Small laboratories that measure radio emissions use three antennas, and lose hours changing them over and walking into the chamber to turn each between vertical and horizontal polarisation. They need a wheeled mast stand that carries all three at once. One person sets the height, and compressed air rolls the antennas from outside the chamber. Their lines of sight stay parallel, the stand stays where it is aimed, and no single failure in the lifting gear may drop them.

The laboratory supplies 6 bar air from its own valve through two 6 mm hoses, and its own coaxial cables. The first antenna has four M6 screws on 67 × 108 mm, and the second one M8 screw on its axis. The third clamps to the rim of a 180 × 66 mm opening in a 25 mm board.

The maker is a small plastics workshop that builds 20 a year. It cannot pay for moulds, and one fitter assembles each stand.

| Target or limit | Value |
|---|---|
| Antennas | 4, 2 and 4 kg |
| Mounting faces ahead of mast centre | first two ≥ 750 mm, third ≥ 300 mm |
| Height of antenna axes | 700 to 2,000 mm |
| Roll | 90° within 4 s |
| Roll torque, with cable | 4, 2.5 and 4 N m |
| Hand force to raise, loaded | ≤ 80 N |
| Downward force held at set height | 540 N |
| Push at 2 m from any side, without tipping | 50 N |
| Antenna droop | ≤ 1.5° |
| Free way for cables | ≥ 28 mm |
| Metal near a mounting face | none within 250 mm |
| Chamber door | 1.2 × 2.5 m |
| Mass without antennas | ≤ 55 kg |
| Temperature | -10 to 35 °C |
| Works cost | ≤ €4,000 |

## Design

## Three antennas hanging off one mast

I place the mounting faces 860, 992 and 375 mm ahead of the mast's axis. The antennas then pull it forward with 39 × 0.86 + 20 × 0.99 + 39 × 0.375 = 68 N m. A 50 N push at 2 m adds 100 N m.

The door is 2.5 m high, so a fixed 2.2 m mast passes and nothing has to telescope. A carriage slides on the mast and holds three parallel tubes. Each tube rolls about its own axis, so its antenna keeps its line of sight. The stand is aimed as a whole on four braked castors.

| Choice | Alternative | Why it loses |
|---|---|---|
| Winch for the height | Lifting by hand | about 33 kg, loaded and without a winch, is 324 N before friction; the limit is 80 N |
| | Counterweight | about 23 kg more takes the stand past 55 kg, and still leaves 98 N of antennas to lift |
| Two actuators, belts to three tubes | One for all | 13.3 N m falls short of 10.5 plus up to 6 of bush friction, and its belt must cross the mast |
| | One for each tube | a third actuator costs more and adds metal |
| Mast 100 square, wall 4 | 60 square, wall 4 | leans 1.4° by itself |
| Tubes 55 across, wall 3 | 40 across, wall 3 | droops 1.2° by itself |

The last two rows assume 9 GPa for PBT-GF30. The chosen mast leans 68 N m × 1.5 m / 21,300 N m² = 0.27°. The chosen tube droops 39 N × (757 mm)² / (2 × 1.5 × 10⁹ N mm²) = 0.43°.

## Raising 36 kg with one hand

Eight polyethylene pads guide the carriage, in two rows 222 mm apart. The rope hangs 118.5 mm behind the mast's axis, so its pull adds to the antennas' moment: (68 + 69) / 0.222 = 620 N on each row. Raising takes 353 + 2 × 0.15 × 620 = 540 N, and about 580 N with the side pads and the catch's drag.

A single-start worm turns a 30-tooth wheel that is one piece with the rope drum. Each crank turn lifts 2π × 39.5 / 30 = 8.3 mm. The tooth force is 580 × 39.5 / 45.2 = 507 N, or about 540 N with the drum's friction. At a friction of 0.2 this asks 540 × 18 × tan(4.8° + 12°) = 2.9 N m of the worm. With thrust and journals I estimate 4.3 N m, or 43 N on the 100 mm crank, and up to 64 N if everything runs rough. The worm's 4.8° lead holds the load when the crank is let go.

The rope hangs from a rod through the mast's rear wall. At that wall the root bears 580 × 68.5 / 1,323 = 30 MPa, against about 130 in a short test; its creep must still be worked out.

## Holding the height, and catching a fall

A star knob presses a rubber-lined shoe on the mast beside its corners. At 3 N m an M8 thread gives about 3 / (0.2 × 0.008) = 1.9 kN. Rubber at 0.6 and the rear pads at 0.15 hold 1.4 kN; I count on 1.3.

The catch is a sprung eccentric behind the mast. It lets the carriage rise and wedges when it sinks. Its 12 mm throw at 50 mm needs a friction of 0.24, about 0.3 with its pin's, and rubber has 0.6. It doesn't depend on the rope, the worm or the knob.

## Rolling the tubes by air

Two vane actuators give 10 N m each at 6 bar. Belts from 36 to 48 teeth make that 13.3 N m at the tubes. The right one turns two tubes that need 6.5 N m, and the left one turns the third, which needs 4. A held tube puts 13.3 / 0.0382 = 348 N on its belt, so I choose polyurethane with aramid cords. A belt pulls its actuator's shaft with 200 N at rest and up to 348 N; the actuator's maker must confirm its bearings for that, or an outboard bearing be added.

Each tube runs dry in two polyethylene bushes with 0.6 mm of play. Over 30 K the bore shrinks by about 0.3 mm, so the tube still turns at -10 °C. The actuator plates slide 5 mm each way to tension the belts.

The tubes are hollow, so each antenna's cable runs inside and leaves by a bend at the rear. The narrowest place is the 32 mm bore behind the first antenna's flange.

Air enters by two bulkhead fittings on the socket and rises in a coiled twin hose. Two tees feed both actuators, with one pair of hoses crossing behind the mast. Throttles in the ports set a three-second swing.

## Sheet, bar and no moulds

A solid 25 mm base plate would weigh 0.766 × 0.946 × 0.025 × 1,400 = 25 kg, nearly half the limit. The large boards are therefore pocketed to a 3 mm skin, and a sheet cemented under the base makes it a closed box.

| Pieces | Material | Process |
|---|---|---|
| Base, socket, sleeve and housing walls | PVC | routed or milled, pocketed |
| Gussets, hatches, floors, winch cases, adapters, crank | PVC | routed or milled |
| Ties, posts, flange spacer, elbow sleeves | PVC | turned |
| Covers, gusset edgings | PVC sheet, 2 mm | cut, bent hot |
| Mast, tubes, jib, pins | PBT-GF30 | sawn; drilled or turned |
| Lock shoe | PBT-GF30 | milled |
| Pulleys, clamp rings | acetal | turned; pulley teeth milled |
| Winch drum | acetal | turned, hobbed |
| Worm | PA6 | turned |
| Slide pads; bushes | HDPE | milled; turned |
| Catch | PA12 | sintered from powder |
| Linings; shims | EPDM; PET | laser-cut |

Actuators, belts, castors, knobs, pipe bends, plain bushes, rope and air fittings are bought. Most screws are polyamide. Metal stays in the castors, the actuators and a few fittings behind the antennas.

## Building it and getting back in

The fitter cements and screws base, socket and gussets, then sets the mast in its socket. The carriage is built on the bench. Each drive goes in complete through a hatch in the rear wall, and the tubes are fed through bushes, pulleys and belts. The carriage is lowered over the mast before the upper stop and the jib go on and the rope is hung up. Later, the throttles are set through two holes in each hatch, and the belts are tensioned through the floor, with the hatch off and the actuator plate's screws loosened.

## Check against the brief

| Target | Verdict |
|---|---|
| Antennas and their fixings | met: 4, 2 and 4 kg; four 6.6 holes, one 8.5 hole, a 180 × 66 window in 25 mm |
| Mounting faces | met: 860, 992 and 375 mm |
| Axis height | met: 700 to 2,000 mm |
| Roll, 90° within 4 s | to be tested; throttles set for 3 s |
| Roll torque | met: 13.3 N m against 6.5 and 4, plus up to 2 of bush friction a tube |
| Hand force | estimated 43 to 64 N; to be tested |
| Height held | met by calculation when freshly tightened: 1.3 kN, against 540 N and the 353 N of loaded weight; creep of rubber and PVC may take the 31% to spare, so the grip left after days must be measured |
| Fall after one failure | missed while lowering, when a hand holds the catch open; otherwise to be tested. If rope or winch fails then, the carriage falls until the catch is let go; before release, the catch must be changed to grip a falling carriage even with its handle held, and be drop-tested |
| Push at 2 m | met by calculation: empty and to the side, 41 kg × 9.81 × 0.328 m = 132 N m against 100 |
| Droop | 0.9° with play in bushes and pads; the base, the fittings' weight and the tube between its bushes add to it; to be tested |
| Parallel lines of sight | not shown: under their antennas the tubes bend 0.43°, 0.30° and 0.06°; the laboratory must say what difference it allows |
| Cable way | met: 32 mm; the second antenna's cable must bend round its upright, into a 55 mm gap |
| Metal | met: two polyamide screws close each adapter's clamp, as a clamping lever's steel stud would sit less than 100 mm behind the first face; all metal is at least 275 mm from the faces |
| Door | met: 1,088 mm wide with the third adapter swinging, 2,200 high |
| Mass | estimated 41 to 47 kg; to be weighed |
| -10 to 35 °C | missed by the belts: those tensioned in the cold must be let back before use in the warm, as the 155 mm of PVC between pulleys grows 0.5 mm over 45 K and aramid doesn't; before release, they need a tensioner that follows; the rest is to be tested |
| Air, 6 bar and 6 mm hoses | met: the inlets take 6 mm hose, and the fittings 10 bar |
| Staying where it is aimed | to be tested; each castor's brake locks wheel and swivel |
| 20 a year, no moulds, one fitter | met for moulds: stock material and jigs, if the mast's and tubes' PBT-GF30 sections are sold from stock, which must be asked; one fitter needs a hoist to lower the carriage, about 20 kg, over the mast |
| Works cost | not costed, which must be done before release; two actuators instead of three, stock belts and mould-free parts serve it |

I accept these weak spots:

- The full travel takes 157 crank turns, and at the top the crank's axis is 1.88 m above the floor.
- Lowering needs both hands, one of them on the catch.
- The castors' brake pedals stand out past the base's edge.

I don't accept that the 40 kg castors won't bear a person standing on the base, as the high crank tempts people to step there. Before release, castors and base must be made to bear a person standing anywhere on the base, besides the stand's own weight. The model doesn't have this change, the catch's or the belts' yet: it still has the 40 kg castors, the base as it was, a catch that its handle can hold open, and belts set by screws alone.

design.py (build123d, millimetres) builds the pieces and their assembly, and ends with product, the parts list, where each made piece names the folder of its shop programs. Part 1 of 4:

FILE: design.py
"""Three-antenna test stand: a carriage cranked up a mast and clamped by hand, whose three tubes are rolled through 90 degrees by air."""
import math

from build123d import *


# ---- General
FIT = 0.2  # play of routed joints
LEAD = 0.5  # lead-in chamfer
SHEET = 2  # blue sheet of covers and edgings
SUNK = 0.2  # countersunk heads lie this far under the face
SEAT_R = 4.5  # corners of grooves
CELL_R = 8  # corners of lightening pockets
SKIN = 3
RIB = 3  # between pockets
PITCH = {4: 0.7, 5: 0.8, 6: 1, 8: 1.25, 14: 1}
CLEAR = {4: 4.5, 5: 5.5, 6: 6.6, 8: 9, 14: 14.5}
COUNTERBORE = {5: 9.5, 6: 11}
HEAD_DEPTH = 7  # counterbores for M6 heads
X, Y, Z = Vector(1, 0, 0), Vector(0, 1, 0), Vector(0, 0, 1)
LOW = (Align.CENTER, Align.CENTER, Align.MIN)
HIGH = (Align.CENTER, Align.CENTER, Align.MAX)

# ---- Castors
CASTOR_H = 70
CASTOR_D, CASTOR_W, CASTOR_TRAIL = 50, 20, 23
CASTOR_PLATE, CASTOR_HOLES, CASTOR_T = 60, 48, 2
CASTOR_RACE, CASTOR_RACE_H = 40, 8
CASTOR_HUB, CASTOR_AXLE = 25, 6
CASTOR_INSET = 34
# Each castor's pedal locks its wheel and swivel; whichever way the stand was last pushed, two pedals stand out past the base
PEDAL_PIVOT, PEDAL_KNEE, PEDAL_TIP = (-33, -14.5), (-42, -16.5), (-71, -19.5)  # behind the swivel's axis and under the plate's top
PEDAL_W, PEDAL_T, PEDAL_HUB, PEDAL_RIVET, PEDAL_SWING = 24, 2.6, 8, 5, 15
PEDAL_AT = Vector(PEDAL_PIVOT[0], 0, PEDAL_PIVOT[1])

# ---- Base
BASE_W, BASE_FRONT, BASE_BACK = 770, 560, 390  # over the edgings, about the mast's axis
BASE_PLATE_T = 25
BASE_T = BASE_PLATE_T + SHEET  # a sheet cemented under the ribs shuts the pockets: as a closed box the base sags 1.7 mm, and rocks 0.26 degrees under 100 N m
BASE_TOP = CASTOR_H + BASE_T
BASE_RIM, BASE_SPINE = 6, 20  # ribs round the edge and under the gussets
BASE_CELLS = (4, 5, 4)  # pockets to each side, ahead and behind
BASE_HUB, BASE_PAD = (146, 80), 66  # a solid frame under the socket and the mast's walls, and a pad over each castor
CASTORS = [(s * (BASE_W / 2 - CASTOR_INSET), y) for y in (CASTOR_INSET - BASE_FRONT, BASE_BACK - CASTOR_INSET) for s in (1, -1)]
CASTOR_SCREWS = [(x + a * CASTOR_HOLES / 2, y + b * CASTOR_HOLES / 2) for x, y in CASTORS for a in (1, -1) for b in (1, -1)]

# ---- Mast, socket and gussets
HEIGHT = 2200
MAST, MAST_R = 100, 6
MAST_WALL = 4
CAP_T, CAP_SPIGOT, CAP_WALL, CAP_LEAD = 3, 37, 5, 2.5  # the chamfer leads pads and linings in as the carriage goes on
MAST_L = HEIGHT - CAP_T - BASE_TOP
SOCKET_H, SOCKET_T = 382, 18
SOCKET_PLAY, SOCKET_LEAD = 1.6, 1  # room for the scatter of mast and sheet
SOCKET_IN = MAST + SOCKET_PLAY
SOCKET_OUT = SOCKET_IN + 2 * SOCKET_T
SOCKET_AT = Vector(-SOCKET_PLAY / 2, SOCKET_PLAY / 2)  # the knob draws the mast against the right wall, and set screws press it there and to the front one
SOCKET_TONGUE = 44
SOCKET_CELLS = [(46, 210), (230, 316)]  # pockets in the inner faces, from and to
SOCKET_CELL_RIM = 4
SOCKET_SCREWS = (18, 360)  # heights of the corner screws, under the angles
SOCKET_KNOB_H, SOCKET_STUD = 330, 40
MAST_SCREW_X, MAST_SCREW_H = 38, (34, SOCKET_KNOB_H)  # set screws beside the mast's corners: at both heights behind, at the foot on the left
ANGLE = 20
TONGUE, TONGUE_R, TONGUE_ROOM = 6, 4, 10  # stub tenons into the base
GUSSET_T, GUSSET_H, GUSSET_FLAT, GUSSET_TOE, GUSSET_R = 12, 245, 34, 30, 6
FRONT_GUSSET, SHORT_GUSSET = 415, 280  # from the socket's face to the toe
GUSSET_TONGUE_IN, GUSSET_SCREW_IN = 50, 80  # from each end
GUSSET_SCREW_H = 220
QUARTERS = [(-Y, FRONT_GUSSET), (Y, SHORT_GUSSET), (X, SHORT_GUSSET), (-X, SHORT_GUSSET)]
BASE_SCREWS = [SOCKET_AT + way * (SOCKET_OUT / 2 + r) for way, length in QUARTERS for r in (-SOCKET_T / 2, GUSSET_SCREW_IN, length - GUSSET_SCREW_IN)]

# ---- Carriage; heights count from the tubes' axes
AXIS_H, AXIS_LOW, AXIS_HIGH = 1270, 700, 2000
TOP, BOTTOM = 113, -145
MIDDLE, WALL_H = (TOP + BOTTOM) / 2, TOP - BOTTOM
FRONT, BACK = -95, 130
WALL_T, CORNER_R = 16, 103
SLEEVE, SIDE_T = 65, 18  # half the sleeve's inner width; its side plates
SIDE = SLEEVE + SIDE_T
WALL_L = {1: 432, -1: 404}  # right and left housing
SLEEVE_FRONT_T = -FRONT - SLEEVE
SLEEVE_BACK_T = 20
SLEEVE_SCREW_Y = (-72, 75)
SLEEVE_SCREW_Z = (-112, -70, 70, 112)  # about the middle, where a long driver passes the posts and ties
SLEEVE_CELL_W, SLEEVE_CELL_END = 88, 95
SIDE_CELL_W = 124
WALL_Y = (FRONT + WALL_T / 2, BACK - WALL_T / 2)
WALL_SCREW_Z, WALL_DOWEL_Z = (-95, -65, 0, 65, 95), (-35, 35)  # about the middle; the joint is cemented too, and bears 0.5 MPa with the antennas on
DOWEL, DOWEL_L, DOWEL_HOLE = 6, 30, 6.1
WALL_ROOT, WALL_RIM, WALL_SILL = 24, 7, 12  # left round the pockets of the inner face: at the side plate, along the cover, and at the floor
WALL_BOSS, COVER_BOSS, WALL_CELL_R = 5, (14, 23), 6  # left round the seats and round the cover's screws
TIE_D, TIE_SPIGOT, SPIGOT_SEAT = 20, 14, 10
TIES = [(156, 75), (16, -42)]  # ties between the walls: distance from their ends, and height
FLOOR_T, FLOOR_LIP, FLOOR_GROOVE, KEY_HOLE = 3, 4, 4, 9
FLOOR_TOP = BOTTOM + FLOOR_LIP + FLOOR_T
COVER_TOP_SCREWS = {1: (24, 172, 320), -1: (20, 154, 288)}  # along the wall
COVER_END_SCREWS = (-22, -128)
PAD_W, PAD_H, PAD_R, PAD_SEAT, PAD_INSET, PAD_BORE = 80, 24, 6, 3, 6, 8
SHIM = 0.5  # changed for a thicker or thinner one to suit the mast in hand
PAD_T = SLEEVE - MAST / 2 - FIT + PAD_SEAT - SHIM
PAD_Z = WALL_H / 2 - PAD_INSET - PAD_H / 2
STOP_D, STOP_L = 20, 12  # the height travel ends above on a collar on the mast's back, which unscrews
STOP_Z = AXIS_HIGH + TOP - PAD_INSET + STOP_D / 2
RIVET_NUTS = {6: (9, 12, 19, 9), 8: (11, 14, 20, 10)}  # hole, head, length and thread; countersunk, so that they pass carriage and socket
BUFFER_D, BUFFER_H, BUFFER_STUD, BUFFER_Y = 40, 30, 23, 72  # below, the sleeve lands on a rubber buffer, whose block stands on the socket's rear wall
BLOCK_W, BLOCK_T, BLOCK_LEG, BLOCK_SCREW_Z = 36, 18, 44, (-14, -32)  # heights count from the top of the socket's wall
BLOCK_H = AXIS_LOW + BOTTOM - BUFFER_H - BASE_TOP - SOCKET_H

# ---- Height lock
LOCK_Z = 62
KNOB_D, KNOB_H, KNOB_HUB, KNOB_HUB_H = 40, 26, 14, 13  # DIN 6336
KNOB_THREAD, KNOB_STUD = 8, 30
NUT_W, NUT_L, NUT_SEAT = 36, 16, 24
SHOE_W, SHOE_T, SHOE_SEAT = MAST - 2 * MAST_R, 15, NUT_SEAT - NUT_L
SHOE_SCREW_X, SHOE_BORE = 24, 11  # two shoulder screws keep the shoe, and let it move 2.8 on, as sleeve and mast give, and 3.2 back
SHOULDER_D, SHOULDER_L, SHOULDER_THREAD, SHOULDER_HEAD = 6, 10, (5, 9.5), (10, 4.5)  # ISO 7379
# The linings, with sleeve and mast, are the lock's spring: a good two turns of the knob load them, to 1.9 kN at 3 N m, with which they and the rear pads hold 1.3 kN.
LINING_W, LINING_T, LINING_SQUEEZE = 14, 6, 1.2
SHOE_Y = -MAST / 2 - LINING_T + LINING_SQUEEZE
KNOB_Y = SHOE_Y - SHOE_T - KNOB_STUD
UNLOCKED = 900  # degrees of the knob

# ---- Fall catch
# A sprung eccentric behind the mast lets the carriage rise, and wedges as soon as it sinks: 12 in 50 locks itself from a friction of 0.3, and rubber has 0.6.
# To lower the carriage, it is wound up a little, and the handle is held lifted; let go, the catch grips again.
CATCH_R, CATCH_THROW, CATCH_ARC, CATCH_SWING = 50, 12, (172, 204), 12
CATCH_Y, CATCH_Z = MAST / 2 + CATCH_R, 54  # its pin
CATCH_PIN, CATCH_PLAY, CATCH_HUB, CATCH_CHEEK = 16, 0.5, 28, 16
CATCH_PIN_L = 2 * (SLEEVE + SPIGOT_SEAT - LEAD)
CATCH_X = (SHOE_W - CATCH_CHEEK) / 2  # its two cheeks press beside the mast's corners
CATCH_SQUEEZE = 0.2
CATCH_FACE_R = CATCH_R - SHEET + CATCH_SQUEEZE
CATCH_SLOT = (19, 23, 86)  # the cheeks' slots in the sleeve's back: width, and from and to about its middle
HANDLE_W, HANDLE_L, HANDLE_T, HORN_H, HORN_T = 36, 66, 12, 44, 16
CATCH_REACH = CATCH_Y - SLEEVE - SLEEVE_BACK_T
HORN_Y = (HORN_H * math.sin(math.radians(CATCH_SWING)) - CATCH_REACH) / math.cos(math.radians(CATCH_SWING))  # the horn ends the swing on the sleeve's back
SPRING_D, SPRING_WIRE, SPRING_COILS, SPRING_FREE = 10, 1, 7, 29  # 14 N as fitted
SPRING_Z, SPRING_SEAT, SPRING_HOLE = 28, 6, 10.5
SPRING_L = CATCH_REACH + HORN_Y + 2 * SPRING_SEAT

# ---- Height winch
# A crank behind the carriage turns a worm, whose wheel winds in a rope that hangs from a jib at the mast's top. The worm locks itself.
ROPE, DEAD_TURNS, ROPE_HOLE, ROPE_SLOT = 3, 3, 4.5, 10  # braided aramid, in one layer
KNOT_HOLE, KNOT_R = 11, 27  # the rope's end goes down through the barrel, and its knot lies in a hole along the drum
MODULE, WHEEL_TEETH, WHEEL_W, FLANK, BACKLASH = 3, 30, 21, 20, 0.4  # the backlash comes off the wheel
WORM_D, WORM_L, WORM_NECK, WORM_NOSE, WORM_ROOM = 36, 48, 28, 6, 44  # one start, right-handed: clockwise raises
WORM_SLOPE = math.asin(MODULE / WORM_D)
WORM_LEAD = math.pi * MODULE / math.cos(WORM_SLOPE)
WHEEL_R = WHEEL_TEETH * WORM_LEAD / (2 * math.pi)
WORM_DROP = WHEEL_R + WORM_D / 2
DRUM_D, DRUM_FLANGE, BARREL_D, BARREL_L = 82, 4, 76, 30
ROPE_R = (BARREL_D + ROPE) / 2
WOUND_TURNS = DEAD_TURNS + (AXIS_H - AXIS_LOW) / (2 * math.pi * ROPE_R)
CRANK_LIFT = 2 * math.pi * ROPE_R / WHEEL_TEETH  # for each turn
PLAIN_BORE, PLAIN_D, PLAIN_L, PLAIN_FLANGE, PLAIN_T = 20, 23, 15, 30, 1.5  # flanged plastic bushes, in H7 seats
JOURNAL_D, JOURNAL_L, WINCH_PLAY = PLAIN_BORE - FIT, 16, 1  # side and end play leave the polyamide room to swell
WINCH_X, WINCH_Y, WINCH_Z = -9, 158, -55  # where the drum's axis crosses the seam of its two cases
CASE_T, CASE_HALF, CASE_R, CASE_PILOT = 55, 56, 25, 4
CASE_DEPTH = CASE_T - PLAIN_L
WHEEL_ROOM, DRUM_ROOM = 99, 84  # the rope can neither pass the drum's flanges nor ride over itself
CASE_SCREW_R, CASE_SCREW_ANGLES = 57, (35, 180, 325)
FOOT_T, FOOT_TOP = 16, 24
FOOT_Y = SLEEVE + SLEEVE_BACK_T
FOOT_SCREWS = [(12, 15), (-52, 15), (-34, -126)]  # into the sleeve's back: x and height
LIFT_PIN_Z = 2 * MIDDLE - CATCH_Z  # the cases fork over a second catch pin, and lift the carriage by it
DRUM_L = 2 * (CASE_DEPTH - PLAIN_T) - CASE_PILOT - WINCH_PLAY
DRUM_X = WINCH_X + (CASE_PILOT - DRUM_L) / 2 - JOURNAL_L  # its left end
ROPE_START = JOURNAL_L + DRUM_FLANGE + BARREL_L - ROPE  # along the drum
WORM_CAP_W, WORM_CAP_T, WORM_CAP_HOLES = 52, 12, 40
WORM_TAIL = CASE_HALF + WORM_CAP_T - PLAIN_L - PLAIN_T - WINCH_PLAY - WORM_L / 2
WORM_MIDDLE = JOURNAL_L + WORM_NOSE + WORM_L / 2  # from its front end
WORM_DEPTH = CASE_HALF + WORM_L / 2 + WORM_NOSE + PLAIN_T
CRANK_R, CRANK_W, CRANK_T, CRANK_GAP = 100, 36, 20, 8
CRANK_Y = WINCH_Y + CASE_HALF + WORM_CAP_T + CRANK_GAP
GRIP_D, GRIP_L, GRIP_SPINDLE, GRIP_COLLAR, GRIP_STUD = 25, 70, 8, (16, 5), 16
JIB_D, JIB_ROOT, JIB_BODY, JIB_NOSE, JIB_GROOVE = 24, 70, (30, 55), 7.5, 4
JIB_X, JIB_Z = -31, HEIGHT - CAP_T - CAP_SPIGOT / 2
JIB_REACH = WINCH_Y - ROPE_R - MAST / 2
JIB_GROOVE_R = (JIB_D - ROPE) / 2  # to the middle of its round floor

# ---- Belt drives
BELT_PITCH, BELT_W, BELT_TEETH, BELT_BACK, BELT_LAND = 5, 15, 104, 1.17, 0.57  # HTD 5M, tensioned to 100 N a span
BELT_TOOTH = [(0.58, 1.94), (1.07, 1.6), (1.44, 0.97), (1.8, 0)]  # half a tooth
TEETH, DRIVE_TEETH = 48, 36  # on the tubes and on the actuators
RATIO = TEETH / DRIVE_TEETH
PITCH_R = {n: n * BELT_PITCH / (2 * math.pi) for n in (TEETH, DRIVE_TEETH)}
TIP_R = {n: r - BELT_LAND for n, r in PITCH_R.items()}
GROOVE_D, GROOVE_IN = 3.7, 0.3
BELT_STEP, BELT_FREE = PITCH_R[TEETH] - PITCH_R[DRIVE_TEETH], (BELT_TEETH - (TEETH + DRIVE_TEETH) / 2) * BELT_PITCH
CENTRES = (BELT_FREE + math.sqrt(BELT_FREE ** 2 - 8 * BELT_STEP ** 2)) / 4
BELT_SLOPE = 30
SPAN, DROP = CENTRES * math.cos(math.radians(BELT_SLOPE)), CENTRES * math.sin(math.radians(BELT_SLOPE))
PULLEY_D, DRIVE_PULLEY_D, PULLEY_FACE, PULLEY_HUB, PULLEY_FLANGE, PULLEY_BOSS = 84, 64, 17, 16, 3, 36
PULLEY_L = 2 * PULLEY_FACE + PULLEY_FLANGE
PULLEY_SCREW_ANGLES = (60, 120)
POST_D, POST_L, POST_SPIGOT, POST_PIN = 25, 59, 18, 12
POST_X, POST_LOW, POST_HIGH = 70, -26, 68  # about the actuator's axis, all outside the belts' loops
POSTS = [(POST_X, POST_LOW), (-POST_X, POST_LOW), (0, POST_HIGH)]
MOUNT_T, MOUNT_SLOT, MOUNT_RIM, MOUNT_FOOT = 12, 10, 16, -50
ACTUATOR_W, ACTUATOR_L, ACTUATOR_PILOT, ACTUATOR_HOLES = 92, 80, 36, 56
HATCH_GAP, HATCH_LAP = 2, 13  # the drive goes in through a hatch in the rear wall, which lets a straight driver at all its screws
HATCH_SCREW_OUT = MOUNT_RIM + HATCH_GAP + HATCH_LAP / 2
HATCH_SCREWS = [(POST_X + HATCH_SCREW_OUT, POST_LOW), (-POST_X - HATCH_SCREW_OUT, POST_LOW), (0, POST_HIGH + HATCH_SCREW_OUT)]
SWING, ACTUATOR_TORQUE = 90, 10
STROKE = round(SWING * RATIO)  # of the actuators, between their stops
ROLL_TORQUE = round(ACTUATOR_TORQUE * RATIO, 1)
VANE_R, VANE_HUB, VANE_L, VANE_ANGLE, VANE_ROOM = 36, 14, 50, 14, 270
ARM_L, ARM_W, ARM_T = 39, 10, 8  # stop arm on the shaft's rear end
SWING_STOP, SWING_STOP_R, SWING_SCREW_AT, SWING_TRIM = (24, 12, 9), 33, 14, 2.5  # slotted stops: each trims its end by 3 degrees at the tube
SHAFT_D, SHAFT_NECK, SHAFT_SHOULDER = 16, 20, 16
KEY, KEY_L, KEY_SEAT = 5, 25, 3  # DIN 6885
KEYWAY = SHAFT_D / 2 + 2.3
PORTS, PORT_D, PORT_PITCH = [(19, 19), (-19, 19)], 9.73, 0.907  # G1/8
MOUNT_Y = FRONT + WALL_T + POST_L
ACTUATOR_Y = MOUNT_Y + MOUNT_T
PULLEY_Y = ACTUATOR_Y - SHAFT_SHOULDER  # rear face of the drive pulleys

# ---- Tubes and their bearings
TUBE_D = 55
TUBE_WALL = 3
INNER_X, FAR_X = 166, -416
NEAR_X = INNER_X + 2 * SPAN
TUBES_X = (NEAR_X, INNER_X, FAR_X)
ACTUATOR_X = {1: INNER_X + SPAN, -1: FAR_X + SPAN}
BUSH_BORE, BUSH_D, BUSH_SCREW_R = TUBE_D + 0.6, 70, 46  # the polyethylene still runs free on the raw tube at -10 C
BUSH_SCREW_ANGLES = (90, 210, 330)
COLLAR_D, BUSH_FLANGE, BUSH_BOSS = 110, 8, 66
RING_T, RING_MOUTH = 22, 3
RING_SLIT, RING_SCREW_R, RING_SCREW_SEAT, END_PLAY = 2, 41, 12, 0.3
CLAMP_BORE = TUBE_D + FIT
RING_Y = (FRONT - BUSH_FLANGE - END_PLAY, BACK + BUSH_FLANGE + BUSH_BOSS + END_PLAY)
ELBOW_Y = (950, 925, 265)  # fronts of the near, inner and far elbows' sleeves
ELBOW_ROLL = (0, -24, 0)
ELBOW_D, ELBOW_BORE, ELBOW_SOCKET_D, ELBOW_SOCKET, ELBOW_R = 63, 53.6, 72, 38, 100  # stock bend for 63 mm pipe, with sockets to ISO 727
ELBOW_LEG = ELBOW_R + ELBOW_SOCKET
ELBOW_COLLAR_D, ELBOW_COLLAR = 70, 12  # a sleeve, cemented into the socket, fits the bend to the tube, and its collar takes the screw

# ---- Adapters
CLAMP_Y = (-815, -920, -266)  # front faces of the near, inner and far clamps
CLAMP_W, CLAMP_L, CLAMP_LUG, CLAMP_TOP, CLAMP_SHOULDER = 70, 125, 40, 43, 10
CLAMP_FOOT, CLAMP_BEVEL, CLAMP_ROOT_R = 4, 2, 9
CLAMP_WALL, CLAMP_SLIT = 35, 4
CLAMP_SCREW_Y, CLAMP_SCREW_Z = (52, 110), 34
CLAMP_INDEX_Y = 80  # a screw in the left side enters a hole in the tube: it clocks the adapter, and keeps it on when the clamp is loose
CABLE_HOLE, HUB_SCREW_R = 38, 28
BRACKET_SCREW_X = 23
FLANGE_W, FLANGE_H, FLANGE_T, FLANGE_R, FLANGE_HOLES = 112, 136, 15, 14, (67, 108)
SPACER_L = 30
SPACER_PILOT, SPACER_BORE = 4, 32  # its pilots enter the cable holes of clamp and flange
BRACKET_L, BRACKET_T = 180, 15
UPRIGHT_T, UPRIGHT_TOP, UPRIGHT_R, UPRIGHT_HOLE, UPRIGHT_SCREW_X, UPRIGHT_SCREW_H = 17, 25, 12, 8.5, 19, 8.5
UPRIGHT_REBATE = 8  # the base is housed and cemented in the upright
FRAME_W, FRAME_H, FRAME_T, FRAME_R, WINDOW, WINDOW_R = 260, 150, 25, 3, (180, 66), 6
FRAME_BACK_W, FRAME_BACK_H = 214, 126
FRAME_POST_D, FRAME_POST_L, FRAME_POSTS = 25, 59, (185, 100)
TUBE_FRONT = [y + CLAMP_WALL for y in CLAMP_Y]
TUBE_L = [back + ELBOW_COLLAR + ELBOW_SOCKET - front for front, back in zip(TUBE_FRONT, ELBOW_Y)]
HUB_Y = (PULLEY_Y - PULLEY_L - PULLEY_HUB / 2, PULLEY_Y + PULLEY_HUB / 2, PULLEY_Y + PULLEY_HUB / 2)

# ---- Air
HOSE, HOSE_SOCKET = 6, 17  # the tube, and how far it goes into a fitting
COIL_R, COIL_TURNS, COIL_STEPS, COIL_SAG = 26, 19, 8, 0.36
COIL_HOSE, COIL_BORE, COIL_WEB = 4, 2.5, 0.4  # two tubes side by side, one for each line
COIL_W = 2 * COIL_HOSE + COIL_WEB
COIL_TAIL, COIL_SPLIT, COIL_SLEEVE = 110, 60, (13, 6)  # from each end: where the turns begin, and the sleeve where the two tubes part
ELBOW_AXIS, ELBOW_REACH, FITTING_D = 14, 21, 12.8  # push-in elbows
BULKHEAD_THREAD, BULKHEAD_FLATS, BULKHEAD_STEM, BULKHEAD_SPREAD = 14, 17, 22, 13
BULKHEAD_X, BULKHEAD_Y = -415, 88  # middle of the pair in the left floor
LANE, HOSE_Z = 8, 10  # the two lines run this far to each side, and this high over the floor
TEE_X, TEE_ARM, TEE_D, TEE_LUG, TEE_FOOT = -170, 21, 12, 12, 3  # beside the way of the left drive and its screws
CROSS_Y, CROSS_HOLE, CHANNEL = 70, 9, (36, 12)  # way of the hoses behind the mast
INLET_X, INLET_Y = -135, 30
INLET_W, INLET_T, INLET_SCREW = 36, 12, 9
COIL_FOOT = SOCKET_AT + (INLET_X, INLET_Y, BASE_TOP + GUSSET_SCREW_H - INLET_T / 2 + BULKHEAD_STEM - HOSE_SOCKET)
COIL_HEAD = Vector(BULKHEAD_X, BULKHEAD_Y, AXIS_H + FLOOR_TOP - BULKHEAD_STEM + HOSE_SOCKET)

# Standard, thread and length. Steel in the castors (on wave washers), the upper stop, and the actuators' shafts and stops (with thread locker);
# glass-filled polyamide in the walls' roots, the upright, the winch and its crank; all others are plain polyamide.
SCREWS = {
    "Cover screw": ("ISO4762", 6, 16),
    "Elbow screw": ("ISO4762", 5, 10),
    "Flange screw": ("ISO10642", 6, 60),
    "Frame screw": ("ISO10642", 6, 40),
    "Upright screw": ("ISO10642", 6, 30),
    "Clamp screw": ("ISO4762", 6, 35),
    "Bracket screw": ("ISO10642", 5, 25),
    "Castor screw": ("ISO4762", 6, 20),
    "Base screw": ("ISO4762", 6, 30),
    "Socket screw": ("ISO10642", 5, 30),
    "Mast screw": ("ISO4026", 8, 20),
    "Block screw": ("ISO4762", 6, 35),
    "Index screw": ("ISO4762", 6, 10),
    "Hatch screw": ("ISO4762", 5, 12),
    "Swing screw": ("ISO4762", 5, 16),
    "Stop screw": ("ISO4762", 6, 25),
    "Wall screw": ("ISO4762", 6, 25),
    "Sleeve screw": ("ISO4762", 6, 30),
    "Pad screw": ("ISO4762", 5, 20),
    "Bush screw": ("ISO10642", 5, 20),
    "Ring screw": ("ISO4762", 6, 30),
    "Pulley screw": ("ISO4762", 6, 18),
    "Jack screw": ("ISO4026", 6, 20),
    "Mount screw": ("ISO4762", 6, 16),
    "Actuator screw": ("ISO4762", 6, 16),
    "Shaft screw": ("ISO4762", 5, 12),
    "Tee screw": ("ISO7045", 4, 12),
    "Winch screw": ("ISO4762", 6, 30),
    "Worm cap screw": ("ISO4762", 5, 25),
    "Crank screw": ("ISO4762", 6, 35),
    "Jib screw": ("ISO4762", 6, 25),
}
WASHER_T, SHAFT_WASHER_T, WAVE_WASHER_T = 1.6, 1.5, 0.5


# ---- Features
def polar(r, angle):
    return r * math.cos(math.radians(angle)), r * math.sin(math.radians(angle))


def facing(at, way, x=None):
    """A place whose z axis looks along way: out of a hole, or toward a screw's head."""
    return Location(Plane(origin=at, x_dir=x, z_dir=way))


class DrilledHole(BasePartObject):
    """A blind hole that ends in the drill's point; with a thread, its first part has the major diameter."""

    def __init__(self, d, depth, thread=None):
        mouth = [(thread[0] / 2, 0), (thread[0] / 2, -thread[1]), (d / 2, -thread[1])] if thread else [(d / 2, 0)]
        outline = [(0, 0), *mouth, (d / 2, -depth), (0, -depth - 0.3 * d)]
        section = Face(Wire.make_polygon([(r, 0, z) for r, z in outline]))
        super().__init__(Solid.revolve(section, 360, Axis.Z), mode=Mode.SUBTRACT)


class TappedHole(DrilledHole):
    """A blind thread, drilled three pitches deeper."""

    def __init__(self, d, depth):
        super().__init__(round(d - PITCH[d], 1), depth + 3 * PITCH[d], (d, depth))


class SunkHole(CounterSinkHole):
    """Clearance hole and countersink for an ISO 10642 screw."""

    def __init__(self, d):
        super().__init__(CLEAR[d] / 2, 1.12 * d + SUNK, counter_sink_angle=90)


class BushSeat(CounterSinkHole):
    """Bored seat of a flanged plastic bush, with a lead-in."""

    def __init__(self):
        super().__init__(PLAIN_D / 2, PLAIN_D / 2 + LEAD, PLAIN_L + 1, counter_sink_angle=118)


def stepped(steps, lead, sign):
    """The line (r, z) of turned steps (diameter, length), with a chamfer at each end; sign is 1 for a bore, -1 outside."""
    line, z = [], 0
    for d, length in steps:
        line += [(d / 2, z), (d / 2, z + length)]
        z += length
    (r0, _), (r1, _) = line[0], line[-1]
    return [(r0 + sign * lead[0], 0), (r0, lead[0]), *line[1:-1], (r1, z - lead[1]), (r1 + sign * lead[1], z)]


def outside(*steps, lead=(LEAD, LEAD)):
    return stepped(steps, lead, -1)


def bore(d, length, lead=(LEAD, LEAD)):
    return stepped([(d, length)], lead, 1)


def turned_section(outer, inner=None):
    """Half the section of a turned piece whose axis is z."""
    with BuildSketch(Plane.XZ) as section:
        Polygon(*outer, *(inner or [(0, 0), (0, outer[-1][1])])[::-1], align=None)
    return section.sketch


FRONT_BUSH = outside((BUSH_D, WALL_T), (COLLAR_D, BUSH_FLANGE)), bore(BUSH_BORE, WALL_T + BUSH_FLANGE)
REAR_BUSH = outside((BUSH_D, WALL_T), (COLLAR_D, BUSH_FLANGE), (BUSH_D, BUSH_BOSS)), bore(BUSH_BORE, WALL_T + BUSH_FLANGE + BUSH_BOSS)
RING = outside((COLLAR_D, RING_T), lead=(LEAD, 2)), bore(CLAMP_BORE, RING_T, (LEAD, RING_MOUTH))
TUBE_PULLEY = outside((PULLEY_D, PULLEY_HUB + PULLEY_FACE)), bore(TUBE_D + 0.3, PULLEY_HUB + PULLEY_FACE)
DOUBLE_PULLEY = outside((DRIVE_PULLEY_D, PULLEY_L)), bore(SHAFT_D + 0.04, PULLEY_L)
SINGLE_PULLEY = outside((DRIVE_PULLEY_D, PULLEY_FACE + PULLEY_FLANGE), (PULLEY_BOSS, PULLEY_FACE)), DOUBLE_PULLEY[1]
POST = outside((POST_SPIGOT, SPIGOT_SEAT - LEAD), (POST_D, POST_L), (POST_PIN, MOUNT_T - FIT)), None
TIE = outside((TIE_SPIGOT, SPIGOT_SEAT - LEAD), (TIE_D, BACK - FRONT - 2 * WALL_T), (TIE_SPIGOT, SPIGOT_SEAT - LEAD)), None
FRAME_POST = outside((FRAME_POST_D, FRAME_POST_L)), None
SPACER = outside((CABLE_HOLE - FIT, SPACER_PILOT), (CLAMP_W, SPACER_L), (CABLE_HOLE - FIT, SPACER_PILOT)), bore(SPACER_BORE, SPACER_L + 2 * SPACER_PILOT)
ELBOW_SLEEVE = outside((ELBOW_COLLAR_D, ELBOW_COLLAR), (ELBOW_D - 0.1, ELBOW_SOCKET)), bore(CLAMP_BORE, ELBOW_COLLAR + ELBOW_SOCKET)
CATCH_ROD = outside((CATCH_PIN, CATCH_PIN_L)), None
STOP_COLLAR = outside((STOP_D, STOP_L)), None
JIB = outside((JIB_D - FIT, JIB_ROOT), JIB_BODY, (JIB_D, JIB_REACH + JIB_NOSE - JIB_BODY[1])), None
DRUM = outside((JOURNAL_D, JOURNAL_L), (DRUM_D, DRUM_L - WHEEL_W), (2 * (WHEEL_R + MODULE), WHEEL_W), (JOURNAL_D, JOURNAL_L)), None
WORM = outside((JOURNAL_D, JOURNAL_L), (WORM_NECK, WORM_NOSE), (WORM_D + 2 * MODULE, WORM_L), (WORM_NECK, WORM_TAIL),
               (JOURNAL_D, WINCH_PLAY + PLAIN_T + PLAIN_L + CRANK_GAP + CRANK_T)), None
GROOVES = {n: [polar(r - GROOVE_IN, (k + 0.5) * 360 / n) for k in range(n)] for n, r in TIP_R.items()}
HUB_SCREWS = [polar(HUB_SCREW_R, 90 + 60 * k) for k in range(6)]
ACTUATOR_SCREWS = [(a * ACTUATOR_HOLES / 2, b * ACTUATOR_HOLES / 2) for a in (1, -1) for b in (1, -1)]
FRAME_SCREWS = [(a * FRAME_POSTS[0] / 2, b * FRAME_POSTS[1] / 2) for a in (1, -1) for b in (1, -1)]
BRACKET_SCREWS = [(a * BRACKET_SCREW_X, y) for a in (1, -1) for y in CLAMP_SCREW_Y]
MAST_SCREWS = {wall: [(a * MAST_SCREW_X, h) for h in heights for a in (1, -1)] for wall, heights in (("rear", MAST_SCREW_H), ("inlet", MAST_SCREW_H[:1]))}


# ---- Base, socket and mast
def bays(start, end, count):
    """Middle and width of equal pockets between start and end, with a rib from one to the next."""
    step = (end - start + RIB) / count
    return [(start + (k + 0.5) * step - RIB / 2, step - RIB) for k in range(count)]


def make_base_plate():
    half, front, back = BASE_W / 2 - SHEET, SHEET - BASE_FRONT, BASE_BACK - SHEET
    columns = [(s * x, w) for s in (1, -1) for x, w in bays(BASE_SPINE / 2, half - BASE_RIM, BASE_CELLS[0])]
    rows = bays(front + BASE_RIM, -BASE_SPINE / 2, BASE_CELLS[1]) + bays(BASE_SPINE / 2, back - BASE_RIM, BASE_CELLS[2])
    with BuildPart() as base:
        with BuildSketch():
            with Locations((0, (front + back) / 2)):
                Rectangle(2 * half, back - front)
        extrude(amount=BASE_PLATE_T)
        with BuildSketch() as cells:
            for x, width in columns:
                for y, depth in rows:
                    with Locations((x, y)):
                        Rectangle(width, depth)
            Rectangle(BASE_HUB[0], BASE_HUB[0], mode=Mode.SUBTRACT)
            Rectangle(BASE_HUB[1], BASE_HUB[1])
            with Locations(*CASTORS):
                Rectangle(BASE_PAD, BASE_PAD, mode=Mode.SUBTRACT)
            fillet(cells.vertices(), CELL_R)
        extrude(amount=BASE_PLATE_T - SKIN, mode=Mode.SUBTRACT)
        with BuildSketch(Plane.XY.offset(BASE_PLATE_T)):  # grooves for the tenons
            for way, length in QUARTERS:
                turn = math.degrees(math.atan2(way.Y, way.X))
                with Locations(SOCKET_AT + way * (SOCKET_OUT - SOCKET_T) / 2):
                    RectangleRounded(SOCKET_T + FIT, SOCKET_TONGUE + 2 * TONGUE_ROOM, SEAT_R, rotation=turn)
                with Locations(SOCKET_AT + way * (SOCKET_OUT + length) / 2):
                    RectangleRounded(length - 2 * GUSSET_TONGUE_IN + 2 * TONGUE_ROOM, GUSSET_T + FIT, SEAT_R, rotation=turn)
        extrude(amount=-TONGUE, mode=Mode.SUBTRACT)
        with Locations(*[facing(p, -Z) for p in BASE_SCREWS]):
            CounterBoreHole(CLEAR[6] / 2, COUNTERBORE[6] / 2, HEAD_DEPTH)
        with Locations(*[facing((x, y, 0), -Z) for x, y in CASTOR_SCREWS]):
            TappedHole(6, 17)
    return base.part


def make_base_bottom():
    """Cemented to every rib of the base plate."""
    with BuildPart() as bottom:
        with BuildSketch():
            with Locations((0, (BASE_BACK - BASE_FRONT) / 2)):
                Rectangle(BASE_W - 2 * SHEET, BASE_FRONT + BASE_BACK - 2 * SHEET)
            with Locations(*BASE_SCREWS):
                Circle(COUNTERBORE[6] / 2, mode=Mode.SUBTRACT)
            with Locations(*CASTOR_SCREWS):
                Circle(CLEAR[6] / 2, mode=Mode.SUBTRACT)
        extrude(amount=SHEET)
    return bottom.part


def edging(length):
    """Edge band: a strip cemented over the board's cut edge."""
    with BuildPart() as strip:
        Box(length, SHEET, BASE_T, align=LOW)
    return strip.part


def make_side_edging():
    return edging(BASE_FRONT + BASE_BACK)


def make_end_edging():
    return edging(BASE_W - 2 * SHEET)


def socket_wall(width, extra=None):
    """Upright along y, its outer face on z = 0."""
    with BuildPart() as wall:
        with BuildSketch() as outline:
            Rectangle(width, SOCKET_H, align=(Align.CENTER, Align.MIN))
            Rectangle(SOCKET_TONGUE, TONGUE, align=(Align.CENTER, Align.MAX))
            fillet([v for v in outline.vertices() if abs(v.Y) < FIT and abs(v.X) < SOCKET_TONGUE], TONGUE_R)
        extrude(amount=SOCKET_T)
        chamfer(wall.faces().sort_by(Axis.Y)[-1].edges().sort_by(Axis.Z)[-1], SOCKET_LEAD)
        with BuildSketch(Plane.XY.offset(SOCKET_T)):
            for start, end in SOCKET_CELLS:
                with Locations((0, (start + end) / 2)):
                    RectangleRounded(MAST - 2 * SOCKET_CELL_RIM, end - start, CELL_R)
        extrude(amount=SKIN - SOCKET_T, mode=Mode.SUBTRACT)
        with Locations((0, GUSSET_SCREW_H, SOCKET_T)):
            SunkHole(5)
        with Locations(facing((0, -TONGUE, SOCKET_T / 2), -Y)):
            TappedHole(6, 20)
        if width > SOCKET_IN:  # the wide walls are cemented and screwed onto the narrow ones' edges
            with Locations(*[facing((s * (width - SOCKET_T) / 2, y, 0), -Z) for s in (1, -1) for y in SOCKET_SCREWS]):
                SunkHole(5)
        else:
            with Locations(*[facing((s * width / 2, y, SOCKET_T / 2), X * s) for s in (1, -1) for y in SOCKET_SCREWS]):
                TappedHole(5, 14)
        if extra == "knob":
            with Locations((SOCKET_AT.Y, SOCKET_KNOB_H, SOCKET_T)):
                Hole(CLEAR[KNOB_THREAD] / 2)
        if extra in MAST_SCREWS:
            with Locations(*MAST_SCREWS[extra]):
                Hole(8 / 2)
        if extra == "rear":
            with Locations(*[(0, SOCKET_H + z) for z in BLOCK_SCREW_Z]):
                Hole(6 / 2)
        if extra == "inlet":
            with Locations(*[(INLET_Y + s * INLET_SCREW, GUSSET_SCREW_H, SOCKET_T) for s in (1, -1)]):
                SunkHole(5)
    return wall.part


def make_socket_wall():
    return socket_wall(SOCKET_OUT)


def make_socket_rear_wall():
    return socket_wall(SOCKET_OUT, "rear")


def make_socket_knob_wall():
    return socket_wall(SOCKET_IN, "knob")


def make_socket_inlet_wall():
    return socket_wall(SOCKET_IN, "inlet")


def make_corner_angle():
    """Covers one corner of the socket: the edge of a wide wall, and its screws."""
    with BuildPart() as angle:
        with BuildSketch():
            Polygon((0, 0), (ANGLE, 0), (ANGLE, SHEET), (SHEET, SHEET), (SHEET, ANGLE), (0, ANGLE), align=None)
        extrude(amount=SOCKET_H)
    return angle.part


def make_socket_rim():
    with BuildPart() as rim:
        with BuildSketch():
            Rectangle(SOCKET_OUT + 2 * SHEET, SOCKET_OUT + 2 * SHEET)
            RectangleRounded(SOCKET_IN + 2 * SOCKET_LEAD, SOCKET_IN + 2 * SOCKET_LEAD, SEAT_R, mode=Mode.SUBTRACT)
        extrude(amount=SHEET)
    return rim.part


def gusset_edge(length):
    """Corners of the gusset's free edge, from the socket down to the base."""
    return [(0, GUSSET_H), (GUSSET_FLAT, GUSSET_H), (length, GUSSET_TOE), (length, 0)]


def gusset(length):
    with BuildPart() as plate:
        with BuildSketch() as outline:
            with BuildLine():
                FilletPolyline(*gusset_edge(length), radius=GUSSET_R)
                Polyline((length, 0), (0, 0), (0, GUSSET_H))
            make_face()
            with Locations((length / 2, 0)):
                Rectangle(length - 2 * GUSSET_TONGUE_IN, TONGUE, align=(Align.CENTER, Align.MAX))
            fillet([v for v in outline.vertices() if abs(v.Y) < FIT and FIT < v.X < length - FIT], TONGUE_R)
        extrude(amount=GUSSET_T / 2, both=True)
        with Locations(*[facing((x, -TONGUE, 0), -Y) for x in (GUSSET_SCREW_IN, length - GUSSET_SCREW_IN)]):
            TappedHole(6, 20)
        with Locations(facing((0, GUSSET_SCREW_H, 0), -X)):
            TappedHole(5, 14)
    return plate.part


def make_front_gusset():
    return gusset(FRONT_GUSSET)


def make_short_gusset():
    return gusset(SHORT_GUSSET)


def gusset_slope(length):
    return math.atan2(GUSSET_H - GUSSET_TOE, length - GUSSET_FLAT)


def gusset_edging(length):
    slope = gusset_slope(length)
    inner = gusset_edge(length)
    outer = [(0, GUSSET_H + SHEET), (GUSSET_FLAT + SHEET * math.tan(slope / 2), GUSSET_H + SHEET),
             (length + SHEET, GUSSET_TOE + SHEET * math.tan(math.pi / 4 - slope / 2)), (length + SHEET, 0)]
    with BuildPart() as strip:
        with BuildSketch():
            with BuildLine():
                FilletPolyline(*inner, radius=GUSSET_R)
                FilletPolyline(*outer, radius=GUSSET_R + SHEET)
                Line(inner[0], outer[0])
                Line(inner[-1], outer[-1])
            make_face()
        extrude(amount=GUSSET_T / 2, both=True)
    return strip.part


def make_front_gusset_edging():
    return gusset_edging(FRONT_GUSSET)


def make_short_gusset_edging():
    return gusset_edging(SHORT_GUSSET)


def make_inlet_bracket():
    """Carries the two bulkheads that the supply hoses plug into."""
    reach = -INLET_X - SOCKET_OUT / 2
    with BuildPart() as bracket:
        with BuildSketch():
            SlotCenterToCenter(2 * BULKHEAD_SPREAD, INLET_W)
            Rectangle(reach, INLET_W, align=(Align.MIN, Align.CENTER))
            with GridLocations(2 * BULKHEAD_SPREAD, 0, 2, 1):
                Circle(CLEAR[BULKHEAD_THREAD] / 2, mode=Mode.SUBTRACT)
        extrude(amount=INLET_T / 2, both=True)
        with Locations(*[facing((reach, s * INLET_SCREW, 0), X) for s in (1, -1)]):
            TappedHole(5, 14)
    return bracket.part


def make_mast():
    with BuildPart() as mast:
        with BuildSketch():
            RectangleRounded(MAST, MAST, MAST_R)
            RectangleRounded(MAST - 2 * MAST_WALL, MAST - 2 * MAST_WALL, MAST_R - MAST_WALL, mode=Mode.SUBTRACT)
        extrude(amount=MAST_L)
        for d, place in ((6, facing((0, MAST / 2, STOP_Z - BASE_TOP), Y)), (KNOB_THREAD, facing((MAST / 2, 0, SOCKET_KNOB_H), X))):  # for the rivet nuts
            with Locations(place):
                CounterSinkHole(RIVET_NUTS[d][0] / 2, RIVET_NUTS[d][1] / 2, 2 * MAST_WALL, counter_sink_angle=90)
        for d, place in ((JIB_D, facing((JIB_X, MAST / 2, JIB_Z - BASE_TOP), Y)), (CLEAR[6], facing((-MAST / 2, 0, JIB_Z - BASE_TOP), -X))):  # for the jib and its screw
            with Locations(place):
                Hole(d / 2, 2 * MAST_WALL)
    return mast.part


def make_buffer_block():
    """Hooks over the socket's rim, so that a blow on the buffer goes straight down the wall. The wall's top outer edge lies on the x axis."""
    nose, relief = 2 * SOCKET_LEAD - SOCKET_T, 2 * SEAT_R
    with BuildPart() as block:
        with BuildSketch(Plane.YZ):
            Polygon((0, -BLOCK_LEG), (BLOCK_T, -BLOCK_LEG), (BLOCK_T, BLOCK_H), (nose, BLOCK_H), (nose, SHEET), (0, SHEET), align=None)
            with Locations((0, SHEET - SEAT_R)):  # room for the rim's edge
                SlotOverall(relief + 2 * SHEET, relief, mode=Mode.SUBTRACT)
        extrude(amount=BLOCK_W / 2, both=True)
        with Locations((0, BUFFER_Y - SOCKET_AT.Y - SOCKET_OUT / 2, BLOCK_H)):
            TappedHole(8, BUFFER_STUD + 1)
        with Locations(*[facing((0, BLOCK_T, z), Y) for z in BLOCK_SCREW_Z]):
            Hole(CLEAR[6] / 2, BLOCK_T)
    return block.part


def make_stop_collar():
    with BuildPart() as collar:
        revolve(turned_section(*STOP_COLLAR), Axis.Z)
        with Locations((0, 0, STOP_L)):
            CounterBoreHole(CLEAR[6] / 2, COUNTERBORE[6] / 2, HEAD_DEPTH)
    return collar.part


def make_mast_cap():
    """Its spigot is solid along the left side, where it holds the jib's root."""
    spigot = MAST - 2 * MAST_WALL - 2 * FIT
    hollow = JIB_X + JIB_D / 2 + CAP_WALL
    with BuildPart() as cap:
        with BuildSketch():
            RectangleRounded(MAST, MAST, MAST_R)
        extrude(amount=-CAP_T)
        chamfer(cap.edges().group_by(Axis.Z)[0], CAP_LEAD)
        with BuildSketch():
            RectangleRounded(spigot, spigot, MAST_R)
            with Locations((hollow, 0)):
                RectangleRounded(spigot / 2 - CAP_WALL - hollow, spigot - 2 * CAP_WALL, CELL_R, align=(Align.MIN, Align.CENTER), mode=Mode.SUBTRACT)
        extrude(amount=CAP_SPIGOT)
        with Locations(facing((JIB_X, 0, CAP_SPIGOT / 2), Y)):
            Hole(JIB_D / 2)
        with Locations(facing((-spigot / 2, 0, CAP_SPIGOT / 2), -X)):
            Hole(CLEAR[6] / 2, JIB_D / 2)
    return cap.part


# ---- Sleeve and height lock
def pad_seats(top):
    with BuildSketch(Plane.XY.offset(top)) as seats:
        with Locations((0, PAD_Z), (0, -PAD_Z)):
            RectangleRounded(PAD_W + FIT, PAD_H + FIT, PAD_R)
    return seats.sketch

def make_side_plate():
    """Alike above and below its middle, so that it serves both sides; z = 0 faces the housing."""
    with BuildPart() as plate:
        with BuildSketch():
            with Locations(((FRONT + BACK) / 2, 0)):
                Rectangle(BACK - FRONT, WALL_H)
        extrude(amount=SIDE_T)
        extrude(pad_seats(SIDE_T), amount=PAD_SEAT, dir=-Z, mode=Mode.SUBTRACT)
        with BuildSketch(Plane.XY.offset(SIDE_T)):
            RectangleRounded(SIDE_CELL_W, 2 * SLEEVE_CELL_END, CELL_R)
        extrude(amount=SKIN - SIDE_T, mode=Mode.SUBTRACT)
        with Locations((0, PAD_Z), (0, -PAD_Z)):
            Hole(5 / 2)
        with Locations(*[(y, z, SIDE_T) for y in WALL_Y for z in WALL_SCREW_Z]):
            CounterBoreHole(CLEAR[6] / 2, COUNTERBORE[6] / 2, HEAD_DEPTH)
        with Locations(*[(y, z) for y in WALL_Y for z in WALL_DOWEL_Z]):
            Hole(DOWEL_HOLE / 2)
        with Locations(*[(y, z) for y in SLEEVE_SCREW_Y for z in SLEEVE_SCREW_Z]):
            Hole(CLEAR[6] / 2)
        with Locations((CROSS_Y, LANE), (CROSS_Y, -LANE)):
            Hole(CROSS_HOLE / 2)
        with Locations(*[(CATCH_Y, s * (CATCH_Z - MIDDLE), SIDE_T) for s in (1, -1)]):
            Cylinder((CATCH_PIN + 0.1) / 2, SPIGOT_SEAT, align=HIGH, mode=Mode.SUBTRACT)
    return plate.part


def sleeve_plate(thick, screw_y, cells):
    """Its outer face lies on z = 0."""
    with BuildPart() as plate:
        Box(2 * SLEEVE, WALL_H, thick, align=LOW)
        extrude(pad_seats(thick), amount=PAD_SEAT, dir=-Z, mode=Mode.SUBTRACT)
        with BuildSketch(Plane.XY.offset(thick)):
            for width, start, end in cells:
                with Locations((0, (start + end) / 2)):
                    RectangleRounded(width, end - start, CELL_R)
        extrude(amount=SKIN - thick, mode=Mode.SUBTRACT)
        with Locations(*[facing((s * SLEEVE, z, thick + SLEEVE - abs(screw_y)), X * s) for s in (1, -1) for z in SLEEVE_SCREW_Z]):
            TappedHole(6, 13.5)
    return plate.part


def make_sleeve_front():
    lock = LOCK_Z - MIDDLE
    with BuildPart() as plate:
        add(sleeve_plate(SLEEVE_FRONT_T, SLEEVE_SCREW_Y[0], [(SLEEVE_CELL_W, -SLEEVE_CELL_END, lock - NUT_W / 2 - 3 * RIB)]))
        with Locations(*[(0, z, SLEEVE_FRONT_T - PAD_SEAT) for z in (PAD_Z, -PAD_Z)]):
            TappedHole(5, 12)
        for width, depth in ((SHOE_W, SHOE_SEAT), (NUT_W, NUT_SEAT)):
            with BuildSketch(Plane.XY.offset(SLEEVE_FRONT_T)):
                with Locations((0, lock)):
                    RectangleRounded(width + FIT, NUT_W + FIT, PAD_R)
            extrude(amount=-depth, mode=Mode.SUBTRACT)
        with Locations(*[(s * SHOE_SCREW_X, lock, SLEEVE_FRONT_T - SHOE_SEAT) for s in (1, -1)]):
            TappedHole(5, 12)
        with Locations((0, lock)):
            Hole(CLEAR[KNOB_THREAD] / 2)
    return plate.part


def make_sleeve_back():
    """With a channel for the hoses to the right housing, slots for the catch's cheeks, and threads for the winch."""
    width, start, end = CATCH_SLOT
    slot_x = SHOE_W / 2 + CATCH_PLAY - width / 2
    with BuildPart() as plate:
        add(sleeve_plate(SLEEVE_BACK_T, SLEEVE_SCREW_Y[1], [(SLEEVE_CELL_W, -SLEEVE_CELL_END, -start), (2 * slot_x - width - 4 * RIB, FOOT_TOP - MIDDLE, end)]))
        with Locations((0, PAD_Z), (0, -PAD_Z)):
            Hole(5 / 2)
        with Locations((0, 0, SLEEVE_BACK_T)):
            Box(2 * SLEEVE, *CHANNEL, align=HIGH, mode=Mode.SUBTRACT)
        with BuildSketch():
            with Locations(*[(s * slot_x, (start + end) / 2) for s in (1, -1)]):
                RectangleRounded(width, end - start, PAD_R)
        extrude(amount=SLEEVE_BACK_T, mode=Mode.SUBTRACT)
        with Locations(facing((0, CATCH_Z + SPRING_Z - MIDDLE, 0), -Z)):
            DrilledHole(SPRING_HOLE, SPRING_SEAT)
        with Locations(*[(x, z - MIDDLE) for x, z in FOOT_SCREWS]):
            Hole(6 / 2)
    return plate.part


def make_slide_pad():
    with BuildPart() as pad:
        with BuildSketch():
            RectangleRounded(PAD_W, PAD_H, PAD_R)
        extrude(amount=PAD_T)
        chamfer(pad.edges().group_by(Axis.Z)[-1], 2 * LEAD)
        with Locations((0, 0, PAD_T)):
            CounterBoreHole(CLEAR[5] / 2, COUNTERBORE[5] / 2, PAD_BORE)
    return pad.part


def make_pad_shim():
    with BuildPart() as shim:
        Box(PAD_W - 2 * PAD_R, PAD_H, SHIM, align=LOW)
        Hole(CLEAR[5] / 2)
    return shim.part


def make_nut_block():
    with BuildPart() as block:
        with BuildSketch():
            RectangleRounded(NUT_W, NUT_W, PAD_R)
            Circle(KNOB_THREAD / 2, mode=Mode.SUBTRACT)
        extrude(amount=NUT_L)
    return block.part


def make_lock_shoe():
    """Bridges the mast's thin wall, so that its linings, on z = 0, press beside the corners. It slides in a seat in the sleeve's front, and the stud bears on its back."""
    with BuildPart() as shoe:
        with BuildSketch():
            RectangleRounded(SHOE_W, NUT_W, PAD_R)
        extrude(amount=SHOE_T)
        chamfer(shoe.edges().group_by(Axis.Z)[-1], LEAD)
        with Locations(*[facing((s * SHOE_SCREW_X, 0, 0), -Z) for s in (1, -1)]):
            CounterBoreHole(CLEAR[6] / 2, COUNTERBORE[6] / 2, SHOE_BORE)
    return shoe.part


def make_shoe_lining():
    with BuildPart() as lining:
        Box(NUT_W - PAD_R, LINING_W, LINING_T, align=LOW)
    return lining.part


def catch_arc(r):
    """Start, middle and end of an arc about the eccentric's centre; the pin lies at the origin, and the mast toward -x."""
    return [Vector(0, -CATCH_THROW) + polar(r, angle) for angle in (CATCH_ARC[0], sum(CATCH_ARC) / 2, CATCH_ARC[1])]


def make_catch():
    """Its pin runs along x. Two cheeks carry the linings; the horn takes the spring, and the handle points to the rear."""
    top, _, bottom = catch_arc(CATCH_FACE_R)
    with BuildPart() as catch:
        with BuildSketch(Plane.YZ):
            with BuildLine():
                ThreePointArc(*catch_arc(CATCH_FACE_R))
                Polyline(bottom, polar(CATCH_HUB / 2 - 1, 290), polar(CATCH_HUB / 2 - 1, 110), top)
            make_face()
        extrude(amount=SHOE_W / 2, both=True)
        Box(SHOE_W - 2 * CATCH_CHEEK, 3 * CATCH_R, 3 * CATCH_R, mode=Mode.SUBTRACT)
        with Locations(facing((0, 0, 0), X)):
            Cylinder(CATCH_HUB / 2, SHOE_W)
        with BuildSketch(Plane.YZ):
            with Locations((HORN_Y, 0)):
                Rectangle(HORN_T, HORN_H, align=(Align.MIN, Align.MIN))
            SlotCenterPoint((HANDLE_L / 2, 0), (HANDLE_L - HANDLE_T / 2, 0), HANDLE_T)
        extrude(amount=HANDLE_W / 2, both=True)
        with Locations(facing((0, 0, 0), X)):
            Hole((CATCH_PIN + CATCH_PLAY) / 2)
        with Locations(facing((0, HORN_Y, SPRING_Z), -Y)):
            Cylinder(SPRING_HOLE / 2 + CATCH_PLAY, SPRING_SEAT, align=HIGH, mode=Mode.SUBTRACT)
    return catch.part


def make_catch_lining():
    inner, outer = catch_arc(CATCH_FACE_R), catch_arc(CATCH_FACE_R + SHEET)
    with BuildPart() as lining:
        with BuildSketch(Plane.YZ):
            with BuildLine():
                ThreePointArc(*inner)
                ThreePointArc(*outer)
                Line(inner[0], outer[0])
                Line(inner[-1], outer[-1])
            make_face()
        extrude(amount=CATCH_CHEEK / 2, both=True)
    return lining.part


def make_catch_pin():
    with BuildPart() as pin:
        revolve(turned_section(*CATCH_ROD), Axis.Z)
    return pin.part


def make_catch_spring():
    with BuildPart() as spring:
        Cylinder(SPRING_D / 2, SPRING_L, align=LOW)
        Hole(SPRING_D / 2 - SPRING_WIRE)
    return spring.part


# ---- Height winch
def make_jib():
    """The rope's spliced eye lies in its groove; a screw through the mast's left wall keeps it in."""
    with BuildPart() as jib:
        revolve(turned_section(*JIB), Axis.Z)
        with BuildSketch(Plane.XZ):
            SlotCenterPoint((JIB_D / 2, JIB_ROOT + JIB_REACH), (JIB_GROOVE_R, JIB_ROOT + JIB_REACH), JIB_GROOVE)
        revolve(axis=Axis.Z, mode=Mode.SUBTRACT)
        with Locations(facing((0, 0, JIB_ROOT - MAST / 2), X)):
            Hole(6 / 2)
    return jib.part


def case_outline(bottom):
    """A winch case seen along the drum, whose axis lies at the origin; its foot lies toward -x."""
    foot = FOOT_Y - WINCH_Y
    with BuildSketch() as outline:
        with Locations((foot, bottom)):
            Rectangle(CASE_HALF - foot, CASE_HALF - bottom, align=Align.MIN)
        with Locations((foot, BOTTOM - WINCH_Z)):
            Rectangle(FOOT_T, FOOT_TOP - BOTTOM, align=Align.MIN)
        for x, r in ((CASE_HALF, CASE_R), (foot + FOOT_T, CELL_R)):
            fillet([v for v in outline.vertices() if abs(v.X - x) < FIT and abs(abs(v.Y) - CASE_HALF) < FIT], r)
        SlotCenterPoint((foot, LIFT_PIN_Z - WINCH_Z), (CATCH_Y - WINCH_Y, LIFT_PIN_Z - WINCH_Z), CATCH_PIN + FIT, mode=Mode.SUBTRACT)
    return outline.sketch


def foot_screws(side):
    """Seats of the screws' heads, on the gear case (1) or on the drum case (-1)."""
    return [facing((FOOT_Y + FOOT_T - WINCH_Y, z - WINCH_Z, x - WINCH_X), X) for x, z in FOOT_SCREWS if (x - WINCH_X) * side > 0]


def case_screws(z):
    return [facing((*polar(CASE_SCREW_R, a), z), -Z) for a in CASE_SCREW_ANGLES]


def make_gear_case():
    """Shuts in wheel and worm; its seam lies on z = 0."""
    with BuildPart() as case:
        extrude(case_outline(BOTTOM - WINCH_Z), amount=CASE_T, dir=Z)
        with Locations(facing((0, 0, 0), -Z)):
            CounterSinkHole(WHEEL_ROOM / 2, WHEEL_ROOM / 2 + LEAD, CASE_DEPTH, counter_sink_angle=90)
            with Locations((0, 0, -CASE_DEPTH)):
                BushSeat()
        with Locations(facing((CASE_HALF, -WORM_DROP, CASE_T / 2), X)):
            CounterSinkHole(WORM_ROOM / 2, WORM_ROOM / 2 + LEAD, WORM_DEPTH, counter_sink_angle=90)
            with Locations((0, 0, -WORM_DEPTH)):
                BushSeat()
            with GridLocations(WORM_CAP_HOLES, WORM_CAP_HOLES, 2, 2):
                TappedHole(5, 15)
        with Locations(*case_screws(0)):
            TappedHole(6, 16)
        with Locations(*foot_screws(1)):
            Hole(CLEAR[6] / 2, FOOT_T)
    return case.part


def make_drum_case():
    """Its pilot stands on the seam, z = 0, and enters the gear case; the rope leaves by a slot in its top."""
    with BuildPart() as case:
        extrude(case_outline(-CASE_HALF), amount=CASE_T - CASE_PILOT, dir=-Z)
        Cylinder((WHEEL_ROOM - 0.1) / 2, CASE_PILOT, align=LOW)
        with BuildSketch(Plane.XY.offset(CASE_PILOT)):
            Circle(DRUM_ROOM / 2)
            SlotCenterPoint((-ROPE_R, CASE_HALF / 2), (-ROPE_R, 0), ROPE_SLOT)
        extrude(amount=-CASE_DEPTH, mode=Mode.SUBTRACT)
        with Locations((0, 0, CASE_PILOT - CASE_DEPTH)):
            BushSeat()
        with Locations(*case_screws(CASE_PILOT - CASE_T)):
            CounterBoreHole(CLEAR[6] / 2, COUNTERBORE[6] / 2, CASE_T - CASE_PILOT - FOOT_T)
        with Locations(*foot_screws(-1)):
            Hole(CLEAR[6] / 2, FOOT_T)
    return case.part


def make_worm_cap():
    """Its pilot, on z = 0, enters the worm's bore and carries the rear bush."""
    with BuildPart() as cap:
        with BuildSketch(Plane.XY.offset(PLAIN_L)):
            RectangleRounded(WORM_CAP_W, WORM_CAP_W, SEAT_R)
            with GridLocations(WORM_CAP_HOLES, WORM_CAP_HOLES, 2, 2):
                Circle(CLEAR[5] / 2, mode=Mode.SUBTRACT)
        extrude(amount=-WORM_CAP_T)
        Cylinder((WORM_ROOM - 0.1) / 2, PLAIN_L, align=LOW)
        with Locations(facing((0, 0, 0), -Z)):
            BushSeat()
    return cap.part


def wheel_gap():
    """The room between two involute teeth, about the x axis."""
    pressure = math.atan(math.tan(math.radians(FLANK)) / math.cos(WORM_SLOPE))
    base, root, rim = WHEEL_R * math.cos(pressure), WHEEL_R - 1.25 * MODULE, WHEEL_R + 1.1 * MODULE

    def half(r):
        roll = math.acos(base / r)
        return math.degrees((WORM_LEAD / 2 + BACKLASH) / (2 * WHEEL_R) + math.tan(roll) - roll - math.tan(pressure) + pressure)

    radii = (WHEEL_R - 0.85 * MODULE, WHEEL_R, rim)
    with BuildSketch() as gap:
        with BuildLine():
            left, right = [ThreePointArc(*[polar(r, s * half(r)) for r in radii]) for s in (1, -1)]
            Polyline(left @ 0, *[polar(root, s * 0.85 * half(base)) for s in (1, -1)], right @ 0)
            Line(left @ 1, right @ 1)
        make_face()
    return gap.sketch
